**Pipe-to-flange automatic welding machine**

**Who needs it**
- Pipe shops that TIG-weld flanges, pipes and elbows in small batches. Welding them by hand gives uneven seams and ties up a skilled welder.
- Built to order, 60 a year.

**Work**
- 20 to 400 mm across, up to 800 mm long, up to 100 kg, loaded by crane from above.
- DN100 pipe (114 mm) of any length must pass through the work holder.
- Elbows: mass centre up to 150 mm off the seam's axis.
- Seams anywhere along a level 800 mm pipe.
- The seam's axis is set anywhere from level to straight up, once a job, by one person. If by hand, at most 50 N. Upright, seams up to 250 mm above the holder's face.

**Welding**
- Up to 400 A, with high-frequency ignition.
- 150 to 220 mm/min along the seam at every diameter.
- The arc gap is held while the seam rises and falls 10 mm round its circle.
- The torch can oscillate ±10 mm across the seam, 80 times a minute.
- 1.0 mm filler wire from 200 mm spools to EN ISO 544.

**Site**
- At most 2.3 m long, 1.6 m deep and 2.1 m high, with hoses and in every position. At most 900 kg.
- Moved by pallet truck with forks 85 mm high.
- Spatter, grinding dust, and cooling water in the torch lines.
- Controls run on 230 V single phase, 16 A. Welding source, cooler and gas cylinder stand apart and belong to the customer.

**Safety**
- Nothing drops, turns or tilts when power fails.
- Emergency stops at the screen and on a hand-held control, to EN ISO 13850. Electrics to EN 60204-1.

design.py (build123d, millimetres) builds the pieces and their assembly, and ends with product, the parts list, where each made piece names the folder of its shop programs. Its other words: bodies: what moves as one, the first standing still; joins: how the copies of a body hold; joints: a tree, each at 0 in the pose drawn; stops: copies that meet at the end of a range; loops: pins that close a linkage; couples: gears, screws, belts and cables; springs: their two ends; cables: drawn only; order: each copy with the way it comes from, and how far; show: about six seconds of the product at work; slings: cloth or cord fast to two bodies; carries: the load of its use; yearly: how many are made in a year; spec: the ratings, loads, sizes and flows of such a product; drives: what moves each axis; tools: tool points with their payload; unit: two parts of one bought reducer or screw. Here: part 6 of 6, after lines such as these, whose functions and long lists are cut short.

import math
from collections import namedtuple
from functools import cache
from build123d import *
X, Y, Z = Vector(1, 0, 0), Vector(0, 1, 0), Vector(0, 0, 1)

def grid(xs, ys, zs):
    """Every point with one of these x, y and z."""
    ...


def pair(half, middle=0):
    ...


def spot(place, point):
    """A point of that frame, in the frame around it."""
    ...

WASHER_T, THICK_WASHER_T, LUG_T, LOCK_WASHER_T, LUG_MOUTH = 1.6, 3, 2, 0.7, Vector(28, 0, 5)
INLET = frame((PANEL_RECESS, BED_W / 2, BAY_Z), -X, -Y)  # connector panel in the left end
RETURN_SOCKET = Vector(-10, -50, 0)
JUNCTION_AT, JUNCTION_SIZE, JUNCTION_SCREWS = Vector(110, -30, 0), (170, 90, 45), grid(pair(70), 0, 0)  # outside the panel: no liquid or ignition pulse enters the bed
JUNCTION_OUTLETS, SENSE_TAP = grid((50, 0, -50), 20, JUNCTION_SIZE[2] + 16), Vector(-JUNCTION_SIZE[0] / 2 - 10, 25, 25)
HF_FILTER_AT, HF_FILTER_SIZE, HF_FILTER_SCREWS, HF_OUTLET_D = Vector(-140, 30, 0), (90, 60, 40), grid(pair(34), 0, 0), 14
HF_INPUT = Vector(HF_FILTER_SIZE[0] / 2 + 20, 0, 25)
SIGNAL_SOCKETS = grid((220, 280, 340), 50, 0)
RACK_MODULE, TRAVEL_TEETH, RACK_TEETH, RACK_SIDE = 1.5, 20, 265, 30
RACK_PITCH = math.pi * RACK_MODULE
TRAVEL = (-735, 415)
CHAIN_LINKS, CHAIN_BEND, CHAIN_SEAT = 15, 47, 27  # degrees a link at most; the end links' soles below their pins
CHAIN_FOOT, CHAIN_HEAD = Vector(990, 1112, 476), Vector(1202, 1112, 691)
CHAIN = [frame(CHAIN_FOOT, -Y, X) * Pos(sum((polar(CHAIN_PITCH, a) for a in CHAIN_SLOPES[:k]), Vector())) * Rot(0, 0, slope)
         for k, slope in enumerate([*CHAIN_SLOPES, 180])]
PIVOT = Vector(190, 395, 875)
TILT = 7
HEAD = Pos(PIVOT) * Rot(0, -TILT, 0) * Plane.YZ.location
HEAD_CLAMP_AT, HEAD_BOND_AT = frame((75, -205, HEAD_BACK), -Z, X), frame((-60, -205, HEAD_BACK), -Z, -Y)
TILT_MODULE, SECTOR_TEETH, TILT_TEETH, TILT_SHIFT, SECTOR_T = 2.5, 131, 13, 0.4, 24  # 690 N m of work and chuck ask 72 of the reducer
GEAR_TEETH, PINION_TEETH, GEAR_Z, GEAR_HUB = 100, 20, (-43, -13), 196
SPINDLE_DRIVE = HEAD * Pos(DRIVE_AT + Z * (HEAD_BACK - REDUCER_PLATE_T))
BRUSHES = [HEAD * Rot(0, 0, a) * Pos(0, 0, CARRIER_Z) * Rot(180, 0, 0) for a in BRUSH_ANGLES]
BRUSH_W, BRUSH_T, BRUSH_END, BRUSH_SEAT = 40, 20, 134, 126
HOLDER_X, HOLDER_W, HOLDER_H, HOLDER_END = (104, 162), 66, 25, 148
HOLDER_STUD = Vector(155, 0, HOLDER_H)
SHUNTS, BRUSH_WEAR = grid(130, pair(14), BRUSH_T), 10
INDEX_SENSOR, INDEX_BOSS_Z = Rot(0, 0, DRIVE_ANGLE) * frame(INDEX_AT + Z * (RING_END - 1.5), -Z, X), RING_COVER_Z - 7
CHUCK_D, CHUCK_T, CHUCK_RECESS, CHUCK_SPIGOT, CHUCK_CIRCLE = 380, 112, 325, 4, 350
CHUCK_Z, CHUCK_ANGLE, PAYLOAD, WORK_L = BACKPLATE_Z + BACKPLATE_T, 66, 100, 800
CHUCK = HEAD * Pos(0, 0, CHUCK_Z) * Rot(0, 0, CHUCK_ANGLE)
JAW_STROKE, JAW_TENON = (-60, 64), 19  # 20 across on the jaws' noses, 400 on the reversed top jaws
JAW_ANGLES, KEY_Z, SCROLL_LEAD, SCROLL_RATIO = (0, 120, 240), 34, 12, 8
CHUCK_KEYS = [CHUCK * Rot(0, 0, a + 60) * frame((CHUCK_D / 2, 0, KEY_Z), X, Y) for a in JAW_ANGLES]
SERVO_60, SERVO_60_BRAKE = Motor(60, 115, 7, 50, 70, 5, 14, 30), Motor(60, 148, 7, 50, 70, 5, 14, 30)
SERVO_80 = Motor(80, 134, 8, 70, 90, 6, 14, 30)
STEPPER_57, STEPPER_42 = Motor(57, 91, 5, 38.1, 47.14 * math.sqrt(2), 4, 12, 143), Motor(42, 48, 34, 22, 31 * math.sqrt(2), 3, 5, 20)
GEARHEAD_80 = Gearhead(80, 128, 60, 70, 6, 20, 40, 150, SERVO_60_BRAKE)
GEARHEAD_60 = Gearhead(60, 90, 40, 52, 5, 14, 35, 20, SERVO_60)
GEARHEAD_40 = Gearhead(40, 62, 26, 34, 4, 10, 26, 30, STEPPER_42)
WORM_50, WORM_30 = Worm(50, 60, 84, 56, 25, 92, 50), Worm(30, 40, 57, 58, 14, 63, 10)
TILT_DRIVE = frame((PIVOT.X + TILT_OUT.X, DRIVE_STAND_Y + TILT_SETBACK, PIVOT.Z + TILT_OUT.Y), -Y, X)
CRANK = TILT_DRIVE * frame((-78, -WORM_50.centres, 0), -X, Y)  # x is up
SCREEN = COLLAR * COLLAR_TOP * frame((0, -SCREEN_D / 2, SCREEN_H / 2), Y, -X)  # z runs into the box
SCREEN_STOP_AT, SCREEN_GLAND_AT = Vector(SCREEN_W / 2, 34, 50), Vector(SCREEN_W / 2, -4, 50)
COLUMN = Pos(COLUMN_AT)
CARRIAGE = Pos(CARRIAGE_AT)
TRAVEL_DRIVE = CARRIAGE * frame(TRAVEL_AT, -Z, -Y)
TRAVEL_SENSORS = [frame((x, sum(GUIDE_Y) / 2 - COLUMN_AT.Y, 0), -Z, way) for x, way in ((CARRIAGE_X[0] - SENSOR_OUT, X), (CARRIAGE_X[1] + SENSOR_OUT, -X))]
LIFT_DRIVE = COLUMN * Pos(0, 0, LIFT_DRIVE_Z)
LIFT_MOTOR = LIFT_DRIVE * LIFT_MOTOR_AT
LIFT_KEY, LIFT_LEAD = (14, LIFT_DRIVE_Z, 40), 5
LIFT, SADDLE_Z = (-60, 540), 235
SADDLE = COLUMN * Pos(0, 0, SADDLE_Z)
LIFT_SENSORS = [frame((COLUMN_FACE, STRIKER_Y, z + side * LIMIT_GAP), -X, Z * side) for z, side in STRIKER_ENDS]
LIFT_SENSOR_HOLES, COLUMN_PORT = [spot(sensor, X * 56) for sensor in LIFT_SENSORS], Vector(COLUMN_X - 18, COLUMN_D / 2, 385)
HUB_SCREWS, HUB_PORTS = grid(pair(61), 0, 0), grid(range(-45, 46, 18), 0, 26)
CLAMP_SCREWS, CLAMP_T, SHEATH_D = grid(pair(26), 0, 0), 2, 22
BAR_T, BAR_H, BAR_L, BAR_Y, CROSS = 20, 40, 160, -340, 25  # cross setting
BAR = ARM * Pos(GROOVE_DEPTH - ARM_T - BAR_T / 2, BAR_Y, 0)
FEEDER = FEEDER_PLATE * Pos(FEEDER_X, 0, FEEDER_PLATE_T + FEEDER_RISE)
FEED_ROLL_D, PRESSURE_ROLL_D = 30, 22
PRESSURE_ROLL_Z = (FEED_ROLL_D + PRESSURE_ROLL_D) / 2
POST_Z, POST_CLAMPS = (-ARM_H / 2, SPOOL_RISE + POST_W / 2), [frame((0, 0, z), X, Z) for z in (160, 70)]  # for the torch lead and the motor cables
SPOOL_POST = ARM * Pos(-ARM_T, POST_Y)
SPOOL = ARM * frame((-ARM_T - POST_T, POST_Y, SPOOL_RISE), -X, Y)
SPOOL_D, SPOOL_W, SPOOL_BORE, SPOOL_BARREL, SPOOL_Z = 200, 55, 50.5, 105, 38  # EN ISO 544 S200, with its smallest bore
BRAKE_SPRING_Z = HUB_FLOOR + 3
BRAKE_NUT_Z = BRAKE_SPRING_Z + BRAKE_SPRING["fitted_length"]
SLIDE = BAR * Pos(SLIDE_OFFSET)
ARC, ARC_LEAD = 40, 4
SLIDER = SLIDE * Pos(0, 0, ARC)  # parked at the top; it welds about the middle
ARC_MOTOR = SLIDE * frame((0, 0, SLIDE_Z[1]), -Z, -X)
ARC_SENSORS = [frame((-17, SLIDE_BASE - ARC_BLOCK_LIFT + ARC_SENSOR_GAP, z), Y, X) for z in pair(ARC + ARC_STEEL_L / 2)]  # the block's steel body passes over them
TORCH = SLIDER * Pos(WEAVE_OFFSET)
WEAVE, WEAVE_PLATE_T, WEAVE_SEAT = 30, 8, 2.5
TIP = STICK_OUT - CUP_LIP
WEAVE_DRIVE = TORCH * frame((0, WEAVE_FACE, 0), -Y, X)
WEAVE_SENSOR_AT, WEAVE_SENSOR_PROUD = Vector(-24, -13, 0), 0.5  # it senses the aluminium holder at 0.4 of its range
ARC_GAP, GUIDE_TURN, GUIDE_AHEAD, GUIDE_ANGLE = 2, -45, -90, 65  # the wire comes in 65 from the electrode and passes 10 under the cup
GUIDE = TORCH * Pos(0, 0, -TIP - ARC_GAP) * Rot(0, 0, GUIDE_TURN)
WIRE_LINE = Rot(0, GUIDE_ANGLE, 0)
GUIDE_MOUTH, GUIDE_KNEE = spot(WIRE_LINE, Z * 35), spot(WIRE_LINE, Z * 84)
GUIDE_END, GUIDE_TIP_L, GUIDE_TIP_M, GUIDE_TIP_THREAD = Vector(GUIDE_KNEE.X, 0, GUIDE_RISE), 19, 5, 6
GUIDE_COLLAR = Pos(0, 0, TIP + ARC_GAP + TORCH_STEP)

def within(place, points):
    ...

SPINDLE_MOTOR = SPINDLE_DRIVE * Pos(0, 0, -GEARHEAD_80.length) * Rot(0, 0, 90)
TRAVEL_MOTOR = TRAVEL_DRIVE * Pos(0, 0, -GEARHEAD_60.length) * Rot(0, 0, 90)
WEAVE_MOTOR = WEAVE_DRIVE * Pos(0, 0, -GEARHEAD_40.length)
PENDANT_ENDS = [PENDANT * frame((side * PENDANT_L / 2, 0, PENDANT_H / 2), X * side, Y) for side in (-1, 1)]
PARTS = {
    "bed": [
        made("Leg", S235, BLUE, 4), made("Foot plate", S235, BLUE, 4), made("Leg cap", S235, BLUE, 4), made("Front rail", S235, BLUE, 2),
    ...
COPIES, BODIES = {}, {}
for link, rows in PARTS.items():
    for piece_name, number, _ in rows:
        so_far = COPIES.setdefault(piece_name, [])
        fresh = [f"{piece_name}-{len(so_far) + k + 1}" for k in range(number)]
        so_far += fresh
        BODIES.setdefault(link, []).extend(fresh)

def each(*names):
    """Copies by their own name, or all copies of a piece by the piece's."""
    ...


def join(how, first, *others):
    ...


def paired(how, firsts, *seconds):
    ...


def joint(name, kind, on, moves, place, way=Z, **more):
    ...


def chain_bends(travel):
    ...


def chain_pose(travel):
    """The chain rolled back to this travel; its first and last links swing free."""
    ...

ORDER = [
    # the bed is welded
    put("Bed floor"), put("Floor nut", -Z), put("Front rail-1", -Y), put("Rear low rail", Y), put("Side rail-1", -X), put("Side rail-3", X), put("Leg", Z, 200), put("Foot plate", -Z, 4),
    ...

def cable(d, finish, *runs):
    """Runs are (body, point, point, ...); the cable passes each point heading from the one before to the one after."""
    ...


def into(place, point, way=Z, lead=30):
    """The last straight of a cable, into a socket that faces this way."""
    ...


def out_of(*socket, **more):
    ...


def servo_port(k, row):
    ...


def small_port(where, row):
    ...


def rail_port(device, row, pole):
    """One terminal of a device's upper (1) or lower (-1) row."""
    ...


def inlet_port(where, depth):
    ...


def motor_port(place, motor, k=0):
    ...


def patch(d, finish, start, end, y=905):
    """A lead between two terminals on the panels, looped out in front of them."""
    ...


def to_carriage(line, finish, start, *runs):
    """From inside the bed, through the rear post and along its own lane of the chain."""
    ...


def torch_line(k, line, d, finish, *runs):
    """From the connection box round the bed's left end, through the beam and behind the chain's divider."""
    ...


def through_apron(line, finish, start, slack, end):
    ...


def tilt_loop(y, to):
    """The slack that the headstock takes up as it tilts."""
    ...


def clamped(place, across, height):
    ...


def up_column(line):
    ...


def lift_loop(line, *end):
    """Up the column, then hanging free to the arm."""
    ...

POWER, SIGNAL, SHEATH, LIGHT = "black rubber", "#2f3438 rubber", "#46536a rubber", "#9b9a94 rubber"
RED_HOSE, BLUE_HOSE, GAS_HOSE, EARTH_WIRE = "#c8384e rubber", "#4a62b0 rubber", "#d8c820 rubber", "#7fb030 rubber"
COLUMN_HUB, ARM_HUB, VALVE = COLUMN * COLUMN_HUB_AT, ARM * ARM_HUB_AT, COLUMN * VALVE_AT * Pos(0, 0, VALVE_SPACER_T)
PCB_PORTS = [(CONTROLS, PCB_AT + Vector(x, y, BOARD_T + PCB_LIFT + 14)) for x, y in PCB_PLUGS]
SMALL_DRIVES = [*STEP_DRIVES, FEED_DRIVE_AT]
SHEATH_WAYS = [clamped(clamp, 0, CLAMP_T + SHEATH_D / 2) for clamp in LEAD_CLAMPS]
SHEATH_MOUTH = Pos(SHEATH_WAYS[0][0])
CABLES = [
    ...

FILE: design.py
    patch(6, SIGNAL, rail_port("safety", 1, 0), rail_port("terminals", 1, 12), 845), patch(4, SIGNAL, rail_port("safety", 1, 3), rail_port("plc", 1, 6), 845),
    *[patch(5, SIGNAL, rail_port("safety", -1, k - 1), rail_port(f"contactor {k}", -1, 0), 865 + 6 * k) for k in (1, 2)],
    *[patch(4, SIGNAL, rail_port("plc", -1, 6 + 2 * k), port, 893)
      for k, port in enumerate([*[servo_port(k, -22) for k in range(3)], *[small_port(p, -15) for p in SMALL_DRIVES]])],
    *[cable(7, LIGHT, ("bed", *out_of(*inlet_port(p, 14)), (640, 420 - 10 * k, 385), (730 + 8 * k, 700, 400), (690, 830 + 8 * k, 380),
                       *into(*rail_port("terminals", 1, 2 * k), lead=50))) for k, p in enumerate(SIGNAL_SOCKETS)],
    cable(7, RED_HOSE, ("bed", *out_of(INLET * Pos(JUNCTION_AT), SENSE_TAP, -X, 15), *into(INLET * Pos(HF_FILTER_AT), HF_INPUT, X, 15))),  # 20 kV ignition cable
    cable(4, SIGNAL, ("bed", *out_of(*inlet_port(RETURN_SOCKET - X * 11, 30), lead=15), (95, 580, 290), *into(*inlet_port(HF_FILTER_AT + X * 3, 12)))),
    cable(5, SIGNAL, ("bed", *out_of(*inlet_port(HF_FILTER_AT - X * 3, 12), lead=20), (88, 700, 315), (112, 765, 300), *into(*PCB_PORTS[2]))),
    # headstock
    *[through_apron(line, finish, [*out_of(*servo_port(0, row)), (1040, 905, 385), (830, 790, 395), (700, 590, 360), (260, 400, 360)], tilt_loop(395 + dx, 480 + dx),
                    ("headstock", *within(HEAD * HEAD_CLAMP_AT * Pos(dx, 0), [(0, 45, 22), *grid(0, (12, 0, -12), 4), (20, -26, 22), (60, -28, 80), (60, -30, 140)]),
                     *into(*motor_port(SPINDLE_MOTOR, SERVO_60_BRAKE, k), lead=40)))
      for k, line, finish, row, dx in ((0, "servo", POWER, 20, 3), (1, "encoder", SIGNAL, 50, -4))],
    through_apron("index", SIGNAL, [*out_of(*rail_port("terminals", 1, 6), lead=50), (690, 820, 360), (725, 700, 370), (640, 560, 350), (260, 380, 345)], tilt_loop(375, 430),
                  ("headstock", spot(HEAD, (40, -150, -250)), *into(HEAD * INDEX_SENSOR, Z * 25))),
    *[through_apron(f"return {k + 1}", POWER, out_of(*inlet_port(RETURN_SOCKET, 30)), tilt_loop(*ys),
                    ("headstock", *within(brush * Pos(HOLDER_STUD + LUG_MOUTH), [(62, aside, 25), X * 30, X * 15, Vector()])))
      for k, (brush, ys, aside) in enumerate(zip(BRUSHES, ((335, 220), (360, 280), (380, 450)), (-25, 0, 0)))],
    *[cable(5, "copper", ("headstock", *within(brush, [p, p + Z * 10, p + Vector(10, 0, 20), HOLDER_STUD + Vector(-3, p.Y * 0.8, 10), HOLDER_STUD + Vector(0, p.Y / 2, LUG_T)])))
      for brush in BRUSHES for p in SHUNTS],
    # carriage and column
    *[to_carriage(f"travel {line}", finish, [*out_of(*servo_port(1, row)), (1100, 925, 296 + row)],
                  ("carriage", (1060, 1085, 760 + 30 * k), *into(*motor_port(TRAVEL_MOTOR, SERVO_60, k), lead=20)))
      for k, line, finish, row in ((0, "servo", POWER, 20), (1, "encoder", SIGNAL, 50))],
    *[to_carriage(f"lift {line}", finish, [*out_of(*servo_port(2, row)), (1160, 938, 296 + row)],
                  ("carriage", *up_column(f"lift {line}"), (988, 992, 1310), (1035, 990, 1405), (1075, 975 + 9 * k, 1485), (1010, 1000, 1590), (1015, 1000, 1680),
                   *into(*motor_port(LIFT_MOTOR, SERVO_80, k))))
      for k, line, finish, row in ((0, "servo", POWER, 20), (1, "encoder", SIGNAL, 50))],
    to_carriage("column box", SIGNAL, out_of(*rail_port("terminals", 1, 10), lead=90), ("carriage", (1000, 1085, 790), (978, 1065, 900), *into(COLUMN_HUB, HUB_PORTS[0]))),
    *[cable(4, SIGNAL, ("carriage", *out_of(CARRIAGE * sensor, (36, 0, 9), X, 40), (1068, 930, 671), (1068, 1050, 671), (1060, 1080, 705), (1025, 1065, 900), *into(COLUMN_HUB, port)))
      for sensor, port in zip(TRAVEL_SENSORS, HUB_PORTS[1:])],
    cable(4, SIGNAL, ("carriage", *out_of(VALVE, (14, 25, 17), X, 60), (1025, 1030, 1080), *into(COLUMN_HUB, HUB_PORTS[3], lead=20))),
    *[cable(4, SIGNAL, ("carriage", *out_of(COLUMN * sensor, (36, 0, 9), X, 5), *within(COLUMN, [hole - X * 3, hole + X * 14, *[COLUMN_PORT + Y * y for y in (-25, 0, 30)]]),
                        *into(COLUMN_HUB, port, lead=20))) for sensor, hole, port in zip(LIFT_SENSORS, LIFT_SENSOR_HOLES, HUB_PORTS[4:])],
    # torch lead with the returning coolant, coolant and argon
    torch_line(0, "torch lead", 12, RED_HOSE, ("carriage", (1020, 1160, 790), (980, 1140, 1020), *into(SHEATH_MOUTH, Y * 4, -Z))),
    torch_line(1, "coolant", 8, BLUE_HOSE, ("carriage", (1020, 1149, 790), (976, 1130, 1020), *into(SHEATH_MOUTH, (-4, -5, 0), -Z))),
    torch_line(2, "argon", 8, BLUE_HOSE, ("carriage", (1040, 1125, 790), (1035, 1020, 980), *into(VALVE, (0, -50, 17), -Y, 20))),
    cable(6, GAS_HOSE, ("carriage", *out_of(VALVE, (30, -12, 17), X, 50), (1010, 1045, 1130), *into(SHEATH_MOUTH, (4, -5, 0), -Z))),
    cable(SHEATH_D, SHEATH, ("carriage", *SHEATH_WAYS[0], *SHEATH_WAYS[1], (955, 1125, 1540), (920, 1190, 1460)),
          ("saddle", (880, 1165, 1260), (838, 1000, 1200), *SHEATH_WAYS[2], (840, 690, 1160), (830, 555, 1265), (800, 480, 1250)),
          ("torch", *into(TORCH, (0, 13, 56), Vector(0, 0.3, 1), 45))),
    # torch head
    to_carriage("arm box", SIGNAL, out_of(*rail_port("terminals", 1, 8), lead=90), *lift_loop("arm box", (845, 970, 1105), *into(ARM_HUB, HUB_PORTS[5], lead=25))),
    *[to_carriage(line, POWER, [*out_of(*small_port(drive, 25), lead=80), (1240, 945, 300), (1060, 940, 300)],
                  *lift_loop(line, (828, 975, 1065 + across), *clamped(SPOOL_POST * POST_CLAMPS[1], across, 3), *over), (link, *into(*port, lead=25)))
      for drive, (line, across, over, link, port) in zip(SMALL_DRIVES, (
          ("arc stepper", 0, [(850, 710, 1090), (865, 660, 1155)], "cross slide", motor_port(ARC_MOTOR, STEPPER_57)),
          ("weave stepper", 6, [(815, 680, 1105), (782, 590, 1150)], "slider", motor_port(WEAVE_MOTOR, STEPPER_42)),
          ("feeder", -6, [], "saddle", (FEEDER, (88, 17, 0), Y))))],
    cable(4, SIGNAL, ("saddle", *out_of(ARM_HUB, HUB_PORTS[0], lead=20), (850, 800, 1075), (872, 700, 1060), *into(FEEDER, X * 98, X, 10))),
    *[cable(3, SIGNAL, ("saddle", *out_of(ARM_HUB, port, lead=35), (842, 800, 1104), (820, 660, 1090)), run) for port, run in zip(HUB_PORTS[1:], (
        ("cross slide", *within(SLIDE, [(-30, 92, 40), (-30, 88, -35)]), *into(SLIDE * ARC_SENSORS[0], Z * 25, lead=12)),
        ("cross slide", *into(SLIDE * ARC_SENSORS[1], Z * 25, lead=14)),
        ("slider", *within(WEAVE_DRIVE, [(0, 100, -150), (-28, 0, -125)]), *into(WEAVE_DRIVE, WEAVE_SENSOR_AT + Z * (WEAVE_SENSOR_PROUD - 17), -Z, 15))))],
    cable(5, RED_HOSE, ("saddle", *out_of(FEEDER, (0, -42, FEED_ROLL_D / 2), -Y), (742, 470, 1125)),
          ("torch", *within(TORCH, [(-22, -28, 75), (20, -50, 25)])), ("wire guide", *into(GUIDE, GUIDE_END))),
    cable(1, "steel", ("saddle", spot(SPOOL, (24, 89, SPOOL_Z + SPOOL_W / 2)), *within(FEEDER, grid(0, (60, 42, -42), FEED_ROLL_D / 2 - 0.5)))),
    cable(1, "steel", ("wire guide", spot(GUIDE, GUIDE_MOUTH), spot(GUIDE * WIRE_LINE, Z * 2))),
    # screen and pendant; source, cooler and gas cylinder stand apart and are left out
    cable(5, SIGNAL, ("bed", *out_of(SCREEN, (50, 10, 30), lead=16), *into(SCREEN, SCREEN_STOP_AT - X * 36, -X, 16))),
    cable(9, LIGHT, ("bed", *out_of(SCREEN, (50, -4, 30), Vector(1, 0, 1), 16), *within(SCREEN * Pos(SCREEN_GLAND_AT), grid((-20, 25, 45), 0, 0)),
                     (48, -190, 770), (130, -170, 630), (235, -130, 420), (225, -110, 170), (100, -130, 10), (-45, -30, 10), (-70, 110, 200),
                     *into(INLET, SIGNAL_SOCKETS[2] + Z * 22))),
    cable(9, "#4a4a48 rubber", ("bed", *out_of(PENDANT_ENDS[0], Z * 46, lead=15), (-50, 78, 860), (-72, 78, 755), (-57, 90, 680), (-15, 120, 648), (35, 165, 630),
                                (30, 185, 580), (-25, 195, 560), (-125, 200, 550), (-210, 210, 486), (-175, 220, 422), (-100, 220, 395), *into(INLET, SIGNAL_SOCKETS[1] + Z * 22))),
]

product = {
    "name": "Pipe-to-flange TIG welding machine",
    "yearly": 60,
    "pieces": {name: entry for rows in PARTS.values() for name, _, entry in rows},
    "bodies": BODIES,
    "joins": [  # welds are MAG fillets, stitched on sheet; the nuts are projection welded
        *paired("weld", "Leg", "Foot plate"), *paired("weld", "Leg", "Leg cap"),
        *join("weld", "Leg-1", "Front rail", "Side rail-1", "Side rail-2"), *join("weld", "Leg-3", "Front rail", "Side rail-3", "Deck rail-4"),
        *join("weld", "Leg-2", "Rear low rail", "Rear top rail", "Side rail-1", "Side rail-2"),
        *join("weld", "Leg-4", "Rear low rail", "Rear top rail", "Side rail-3", "Deck rail-4"),
        *[j for k in (1, 2, 3) for j in join("weld", f"Deck rail-{k}", "Front rail-2", "Rear top rail")],
        *join("weld", "Front rail", "Post-1", "Front panel"), *join("weld", "Rear post", "Rear low rail", "Rear top rail"),
        *[j for k in (1, 2, 3) for j in join("weld", f"Deck ledge-{k}", f"Deck rail-{k}", f"Deck rail-{k + 1}", "Beam")],
        *join("weld", "Connector panel", "Side rail-1", "Side rail-2"), *join("weld", "End panel", "Side rail-3", "Deck rail-4"),
        *join("weld", "Bed floor", "Front rail-1", "Rear low rail", "Side rail-1", "Side rail-3"), *join("weld", "Apron", "Side rail-2", "Deck rail-1", "Stand pad"),
        *join("weld", "Side rail-2", "Stand pad"), *join("weld", "Beam", "Beam cap", "Duct cap", "Rear top rail", "Side rail-2", "Deck rail"),
        *join("weld", "Stand tube", "Stand foot-1", "Stand cap", "Stand sleeve-1", "Gusset-1", "Gusset-2"), *join("weld", "Stand foot-1", "Gusset-1", "Gusset-2"),
        *join("weld", "Drive stand tube", "Stand foot-2", "Reducer shelf", "Stand sleeve-2", "Tilt stop pin", "Gusset-3", "Gusset-4"),
        *join("weld", "Stand foot-2", "Gusset-3", "Gusset-4"),
        *join("weld", "Face plate", "Head side", "Sector side", "Head floor"), *join("weld", "Head floor", "Head side", "Sector side"),
        *join("weld", "Column tube", "Column foot", "Column cap", "Column cheek", "Rail strip", "Lift stop"), *join("weld", "Arm flange", "Screen arm"),
        *join("weld", "Floor nut", "Bed floor"), *join("weld", "Tray nut", "Chain tray"), *join("weld", "Screen nut", "Screen back"),
        *paired("press", "Trunnion bearing outer", "Stand sleeve"), *paired("press", "Trunnion bearing inner", "Trunnion", "Drive trunnion"),
        *paired("press", "Dowel", "Head side", "Sector side"), *join("press", "Arc stop pin", "Slider"),
        *paired("press", "Bearing cup", "Front housing", "Rear housing"), *paired("press", "Lip seal", "Front housing", "Rear housing"),
        *join("press", "Spindle", "Bearing cone"), *join("press", "Tail bearing inner", "Lift ball screw"), *join("snap", "Tail circlip", "Lift ball screw"),
        *paired("press", "Chain end", "Chain foot cable clamp", "Chain head cable clamp"),
        *join("glue", "Lower bellows", "Column foot", "Saddle"), *join("glue", "Upper bellows", "Top plate", "Saddle"),  # hook-and-loop tape that peels off
        *join("clamp", "DIN rail", "Breaker", "Power supply", "Fuse block", "PLC", "Safety relay", "Terminal block"), *join("clamp", "Contactor rail", "Contactor"),
        *join("clamp", "Connector panel", "Welding socket", "Signal socket", "Main switch"), *join("clamp", "Screen box", "Stop button"),  # by their own back nuts
        *join("glue", "Touch panel", "Touch glass"), *join("clamp", "Guide clip", "Torch body"),
        *join("press", "Torch sleeve", "Torch body"),  # the split clamp squeezes the slit sleeve on
        *join("press", "Collet", "Electrode"),  # the back cap drives the slit collet into its cone
        *join("rests", "Pendant case", "Stand cap"), *join("rests", "Top jaw", "Apron"),
    ],
    "joints": [
        joint("tilt", "hinge", "bed", "headstock", Pos(PIVOT), -Y, range=[-TILT, 90 - TILT], holds_by=["Tilt worm wheel-1", "Tilt worm-1"]),
        joint("tilt pinion", "hinge", "bed", "tilt pinion", TILT_DRIVE),
        joint("tilt crank", "hinge", "bed", "tilt crank", CRANK),
        joint("spindle", "hinge", "headstock", "spindle", HEAD),
        joint("spindle pinion", "hinge", "headstock", "spindle pinion", SPINDLE_DRIVE),
        joint("spindle rotor", "hinge", "headstock", "spindle rotor", SPINDLE_MOTOR),
        *[joint(f"jaw {k + 1}", "slide", "spindle", f"jaw {k + 1}", CHUCK * Rot(0, 0, a) * Pos(125, 0, 92), X, range=JAW_STROKE,
                holds_by=[f"Master jaw-{k + 1}", "Chuck scroll-1"]) for k, a in enumerate(JAW_ANGLES)],
        joint("scroll", "hinge", "spindle", "scroll", CHUCK),
        *[joint(f"chuck key {k + 1}", "hinge", "spindle", f"chuck key {k + 1}", key) for k, key in enumerate(CHUCK_KEYS)],
        joint("travel", "slide", "bed", "carriage", CARRIAGE, X, range=TRAVEL, after={"lift": 420}),  # the head need only be raised over the headstock
        joint("travel pinion", "hinge", "carriage", "travel pinion", TRAVEL_DRIVE),
        joint("travel rotor", "hinge", "carriage", "travel rotor", TRAVEL_MOTOR),
        *[joint(f"chain {k + 1}", "hinge", f"chain {k}" if k else "bed", f"chain {k + 1}", CHAIN[k], limp=True, range=[-bend - 5 if k else 0, CHAIN_BEND - bend + 3])
          for k, bend in enumerate(chain_bends(0))],
        joint("lift", "slide", "carriage", "saddle", SADDLE, range=LIFT),
        joint("lift screw", "hinge", "carriage", "lift screw", LIFT_DRIVE),
        joint("lift rotor", "hinge", "carriage", "lift rotor", LIFT_MOTOR),
        joint("cross", "slide", "saddle", "cross slide", BAR, Y, range=pair(CROSS), holds_by=["Clamp knob-1", "Cross bar-1"]),
        joint("arc length", "slide", "cross slide", "slider", SLIDER, range=pair(ARC, -ARC)),
        joint("arc screw", "hinge", "cross slide", "arc screw", SLIDE),
        joint("weave", "hinge", "slider", "torch", WEAVE_DRIVE, range=pair(WEAVE)),
        joint("weave rotor", "hinge", "slider", "weave rotor", WEAVE_MOTOR),
        joint("guide swivel", "hinge", "torch", "wire guide", GUIDE * GUIDE_COLLAR, holds_by=["Guide plate-1", "Torch body-1"]),
        joint("wire feed", "hinge", "saddle", "feed roll", FEEDER, X),
        joint("pressure roll", "hinge", "saddle", "pressure roll", FEEDER * Pos(0, 0, PRESSURE_ROLL_Z), X),
        joint("spool", "hinge", "saddle", "spool", SPOOL, holds_by=["Brake disc-1", "Spool hub-1"]),  # the wire draws it round against the brake
    ],
    "loops": [{"between": [f"chain {CHAIN_LINKS}", "carriage"], "at": CHAIN_HEAD, "axis": Y}],
    "stops": [*[{"joint": "tilt", "at": end, "between": ["Tilt sector-1", "Tilt stop pin-1"]} for end in (-TILT, 90 - TILT)],
              *[{"joint": "cross", "at": end, "between": ["Cross bar-1", "Clamp knob-1"]} for end in pair(CROSS)]],
    "couples": [
        {"follows": "tilt pinion", "drive": "tilt", "ratio": -SECTOR_TEETH / TILT_TEETH, "between": ["Tilt pinion-1", "Tilt sector-1"]},
        {"follows": "tilt crank", "drive": "tilt pinion", "ratio": WORM_50.ratio, "between": ["Tilt worm-1", "Tilt worm wheel-1"], "unit": True},
        {"follows": "spindle pinion", "drive": "spindle", "ratio": -GEAR_TEETH / PINION_TEETH, "between": ["Spindle pinion-1", "Spindle gear-1"]},
        {"follows": "spindle rotor", "drive": "spindle pinion", "ratio": GEARHEAD_80.ratio, "between": ["Spindle reducer input-1", "Spindle reducer output-1"], "unit": True},
        {"follows": "scroll", "drive": "jaw 1", "ratio": 360 / SCROLL_LEAD, "between": ["Chuck scroll-1", "Master jaw-1"], "unit": True},  # a spiral and bevel teeth, undrawn
        *[{"follows": f"jaw {k}", "drive": "scroll", "ratio": SCROLL_LEAD / 360, "between": [f"Master jaw-{k}", "Chuck scroll-1"], "unit": True} for k in (2, 3)],
        *[{"follows": f"chuck key {k}", "drive": "scroll", "ratio": SCROLL_RATIO, "between": [f"Chuck pinion-{k}", "Chuck scroll-1"], "unit": True} for k in (1, 2, 3)],
        {"follows": "travel pinion", "drive": "travel", "ratio": 360 / (TRAVEL_TEETH * RACK_PITCH), "between": ["Travel pinion-1", "Rack-1"]},
        {"follows": "travel rotor", "drive": "travel pinion", "ratio": GEARHEAD_60.ratio, "between": ["Travel reducer input-1", "Travel reducer output-1"], "unit": True},
        {"follows": "lift screw", "drive": "lift", "ratio": -360 / LIFT_LEAD, "between": ["Lift ball screw-1", "Lift nut-1"], "unit": True},
        {"follows": "lift rotor", "drive": "lift screw", "ratio": WORM_30.ratio, "between": ["Lift worm-1", "Lift worm wheel-1"], "unit": True},
        {"follows": "arc screw", "drive": "arc length", "ratio": -360 / ARC_LEAD, "between": ["Arc ball screw-1", "Arc nut-1"], "unit": True},
        {"follows": "weave rotor", "drive": "weave", "ratio": GEARHEAD_40.ratio, "between": ["Weave reducer input-1", "Weave reducer output-1"], "unit": True},
        {"follows": "pressure roll", "drive": "wire feed", "between": ["Pressure roll-1", "Feed roll-1"], "friction": True},  # through the wire between them
    ],
    "drives": [  # the drives limit motor torque to what the gearing bears
        {"joint": "spindle", "by": ["Spindle servo-1", "Spindle rotor-1"], "rated": 200, "peak": 500, "speed": 24, "brake": True},
        {"joint": "travel", "by": ["Travel servo-1", "Travel rotor-1"], "rated": 500, "peak": 650, "speed": 33},
        {"joint": "lift", "by": ["Lift servo-1", "Lift rotor-1"], "rated": 800, "peak": 2400, "speed": 25, "brake": True},
        {"joint": "arc length", "by": ["Arc stepper-1", "Arc ball screw-1"], "rated": 150, "peak": 400, "speed": 6, "brake": True},
        {"joint": "weave", "by": ["Weave stepper-1", "Weave rotor-1"], "rated": 4, "peak": 10, "speed": 200},
        {"joint": "wire feed", "by": ["Feeder body-1", "Feed roll-1"], "rated": 2, "peak": 4, "speed": 190},
    ],
    "tools": [{"on": "Chuck body-1", "at": spot(CHUCK, Z * CHUCK_T), "payload_kg": PAYLOAD}, {"on": "Electrode-1", "at": spot(TORCH, Z * -TIP), "payload_kg": 0}],
    "springs": [{"copy": "Brake spring-1", "from": ["saddle", spot(SPOOL, Z * BRAKE_SPRING_Z)], "to": ["saddle", spot(SPOOL, Z * BRAKE_NUT_Z)]},
                *[{"copy": copy, "from": ["headstock", spot(brush, (BRUSH_SEAT, 0, BRUSH_T / 2))], "to": ["headstock", spot(brush, (HOLDER_END, 0, BRUSH_T / 2))]}
                  for copy, brush in zip(each("Brush spring"), BRUSHES)]],
    "carries": [{"on": ["Chuck body-1"], "newtons": 10 * PAYLOAD}],
    "slings": [["Lower bellows-1", "carriage", "saddle"], ["Upper bellows-1", "carriage", "saddle"]],  # pleated cloth that never comes taut
    "cables": CABLES,
    "order": ORDER,
    "show": [
        {"move": {"lift": 420, "tilt": 45 - TILT, "jaw 1": JAW_STROKE[1], "guide swivel": GUIDE_AHEAD - GUIDE_TURN}, "seconds": 1.3},
        *[{"move": {"travel": x, **chain_pose(x)}, "seconds": 0.15, "steady": True} for x in range(-60, -481, -60)],
        {"move": {"lift": 330, "arc length": -ARC}, "seconds": 0.7},
        *[{"move": {"spindle": -60 * k, "weave": 5 * (-1) ** k, "wire feed": 180 * k, "spool": 30 * k}, "seconds": 0.45, "steady": True} for k in range(1, 7)],
        {"move": {"lift": 420, "arc length": 0, "weave": 0}, "seconds": 0.6},
    ],
    "spec": {"grams": 775000, "volts": 230, "watts": 1500,
             "loads": [{"on": "Chuck body-1", "newtons": 10 * PAYLOAD, "way": -Z, "at": spot(CHUCK, Z * (CHUCK_T + WORK_L / 2))}]},
}
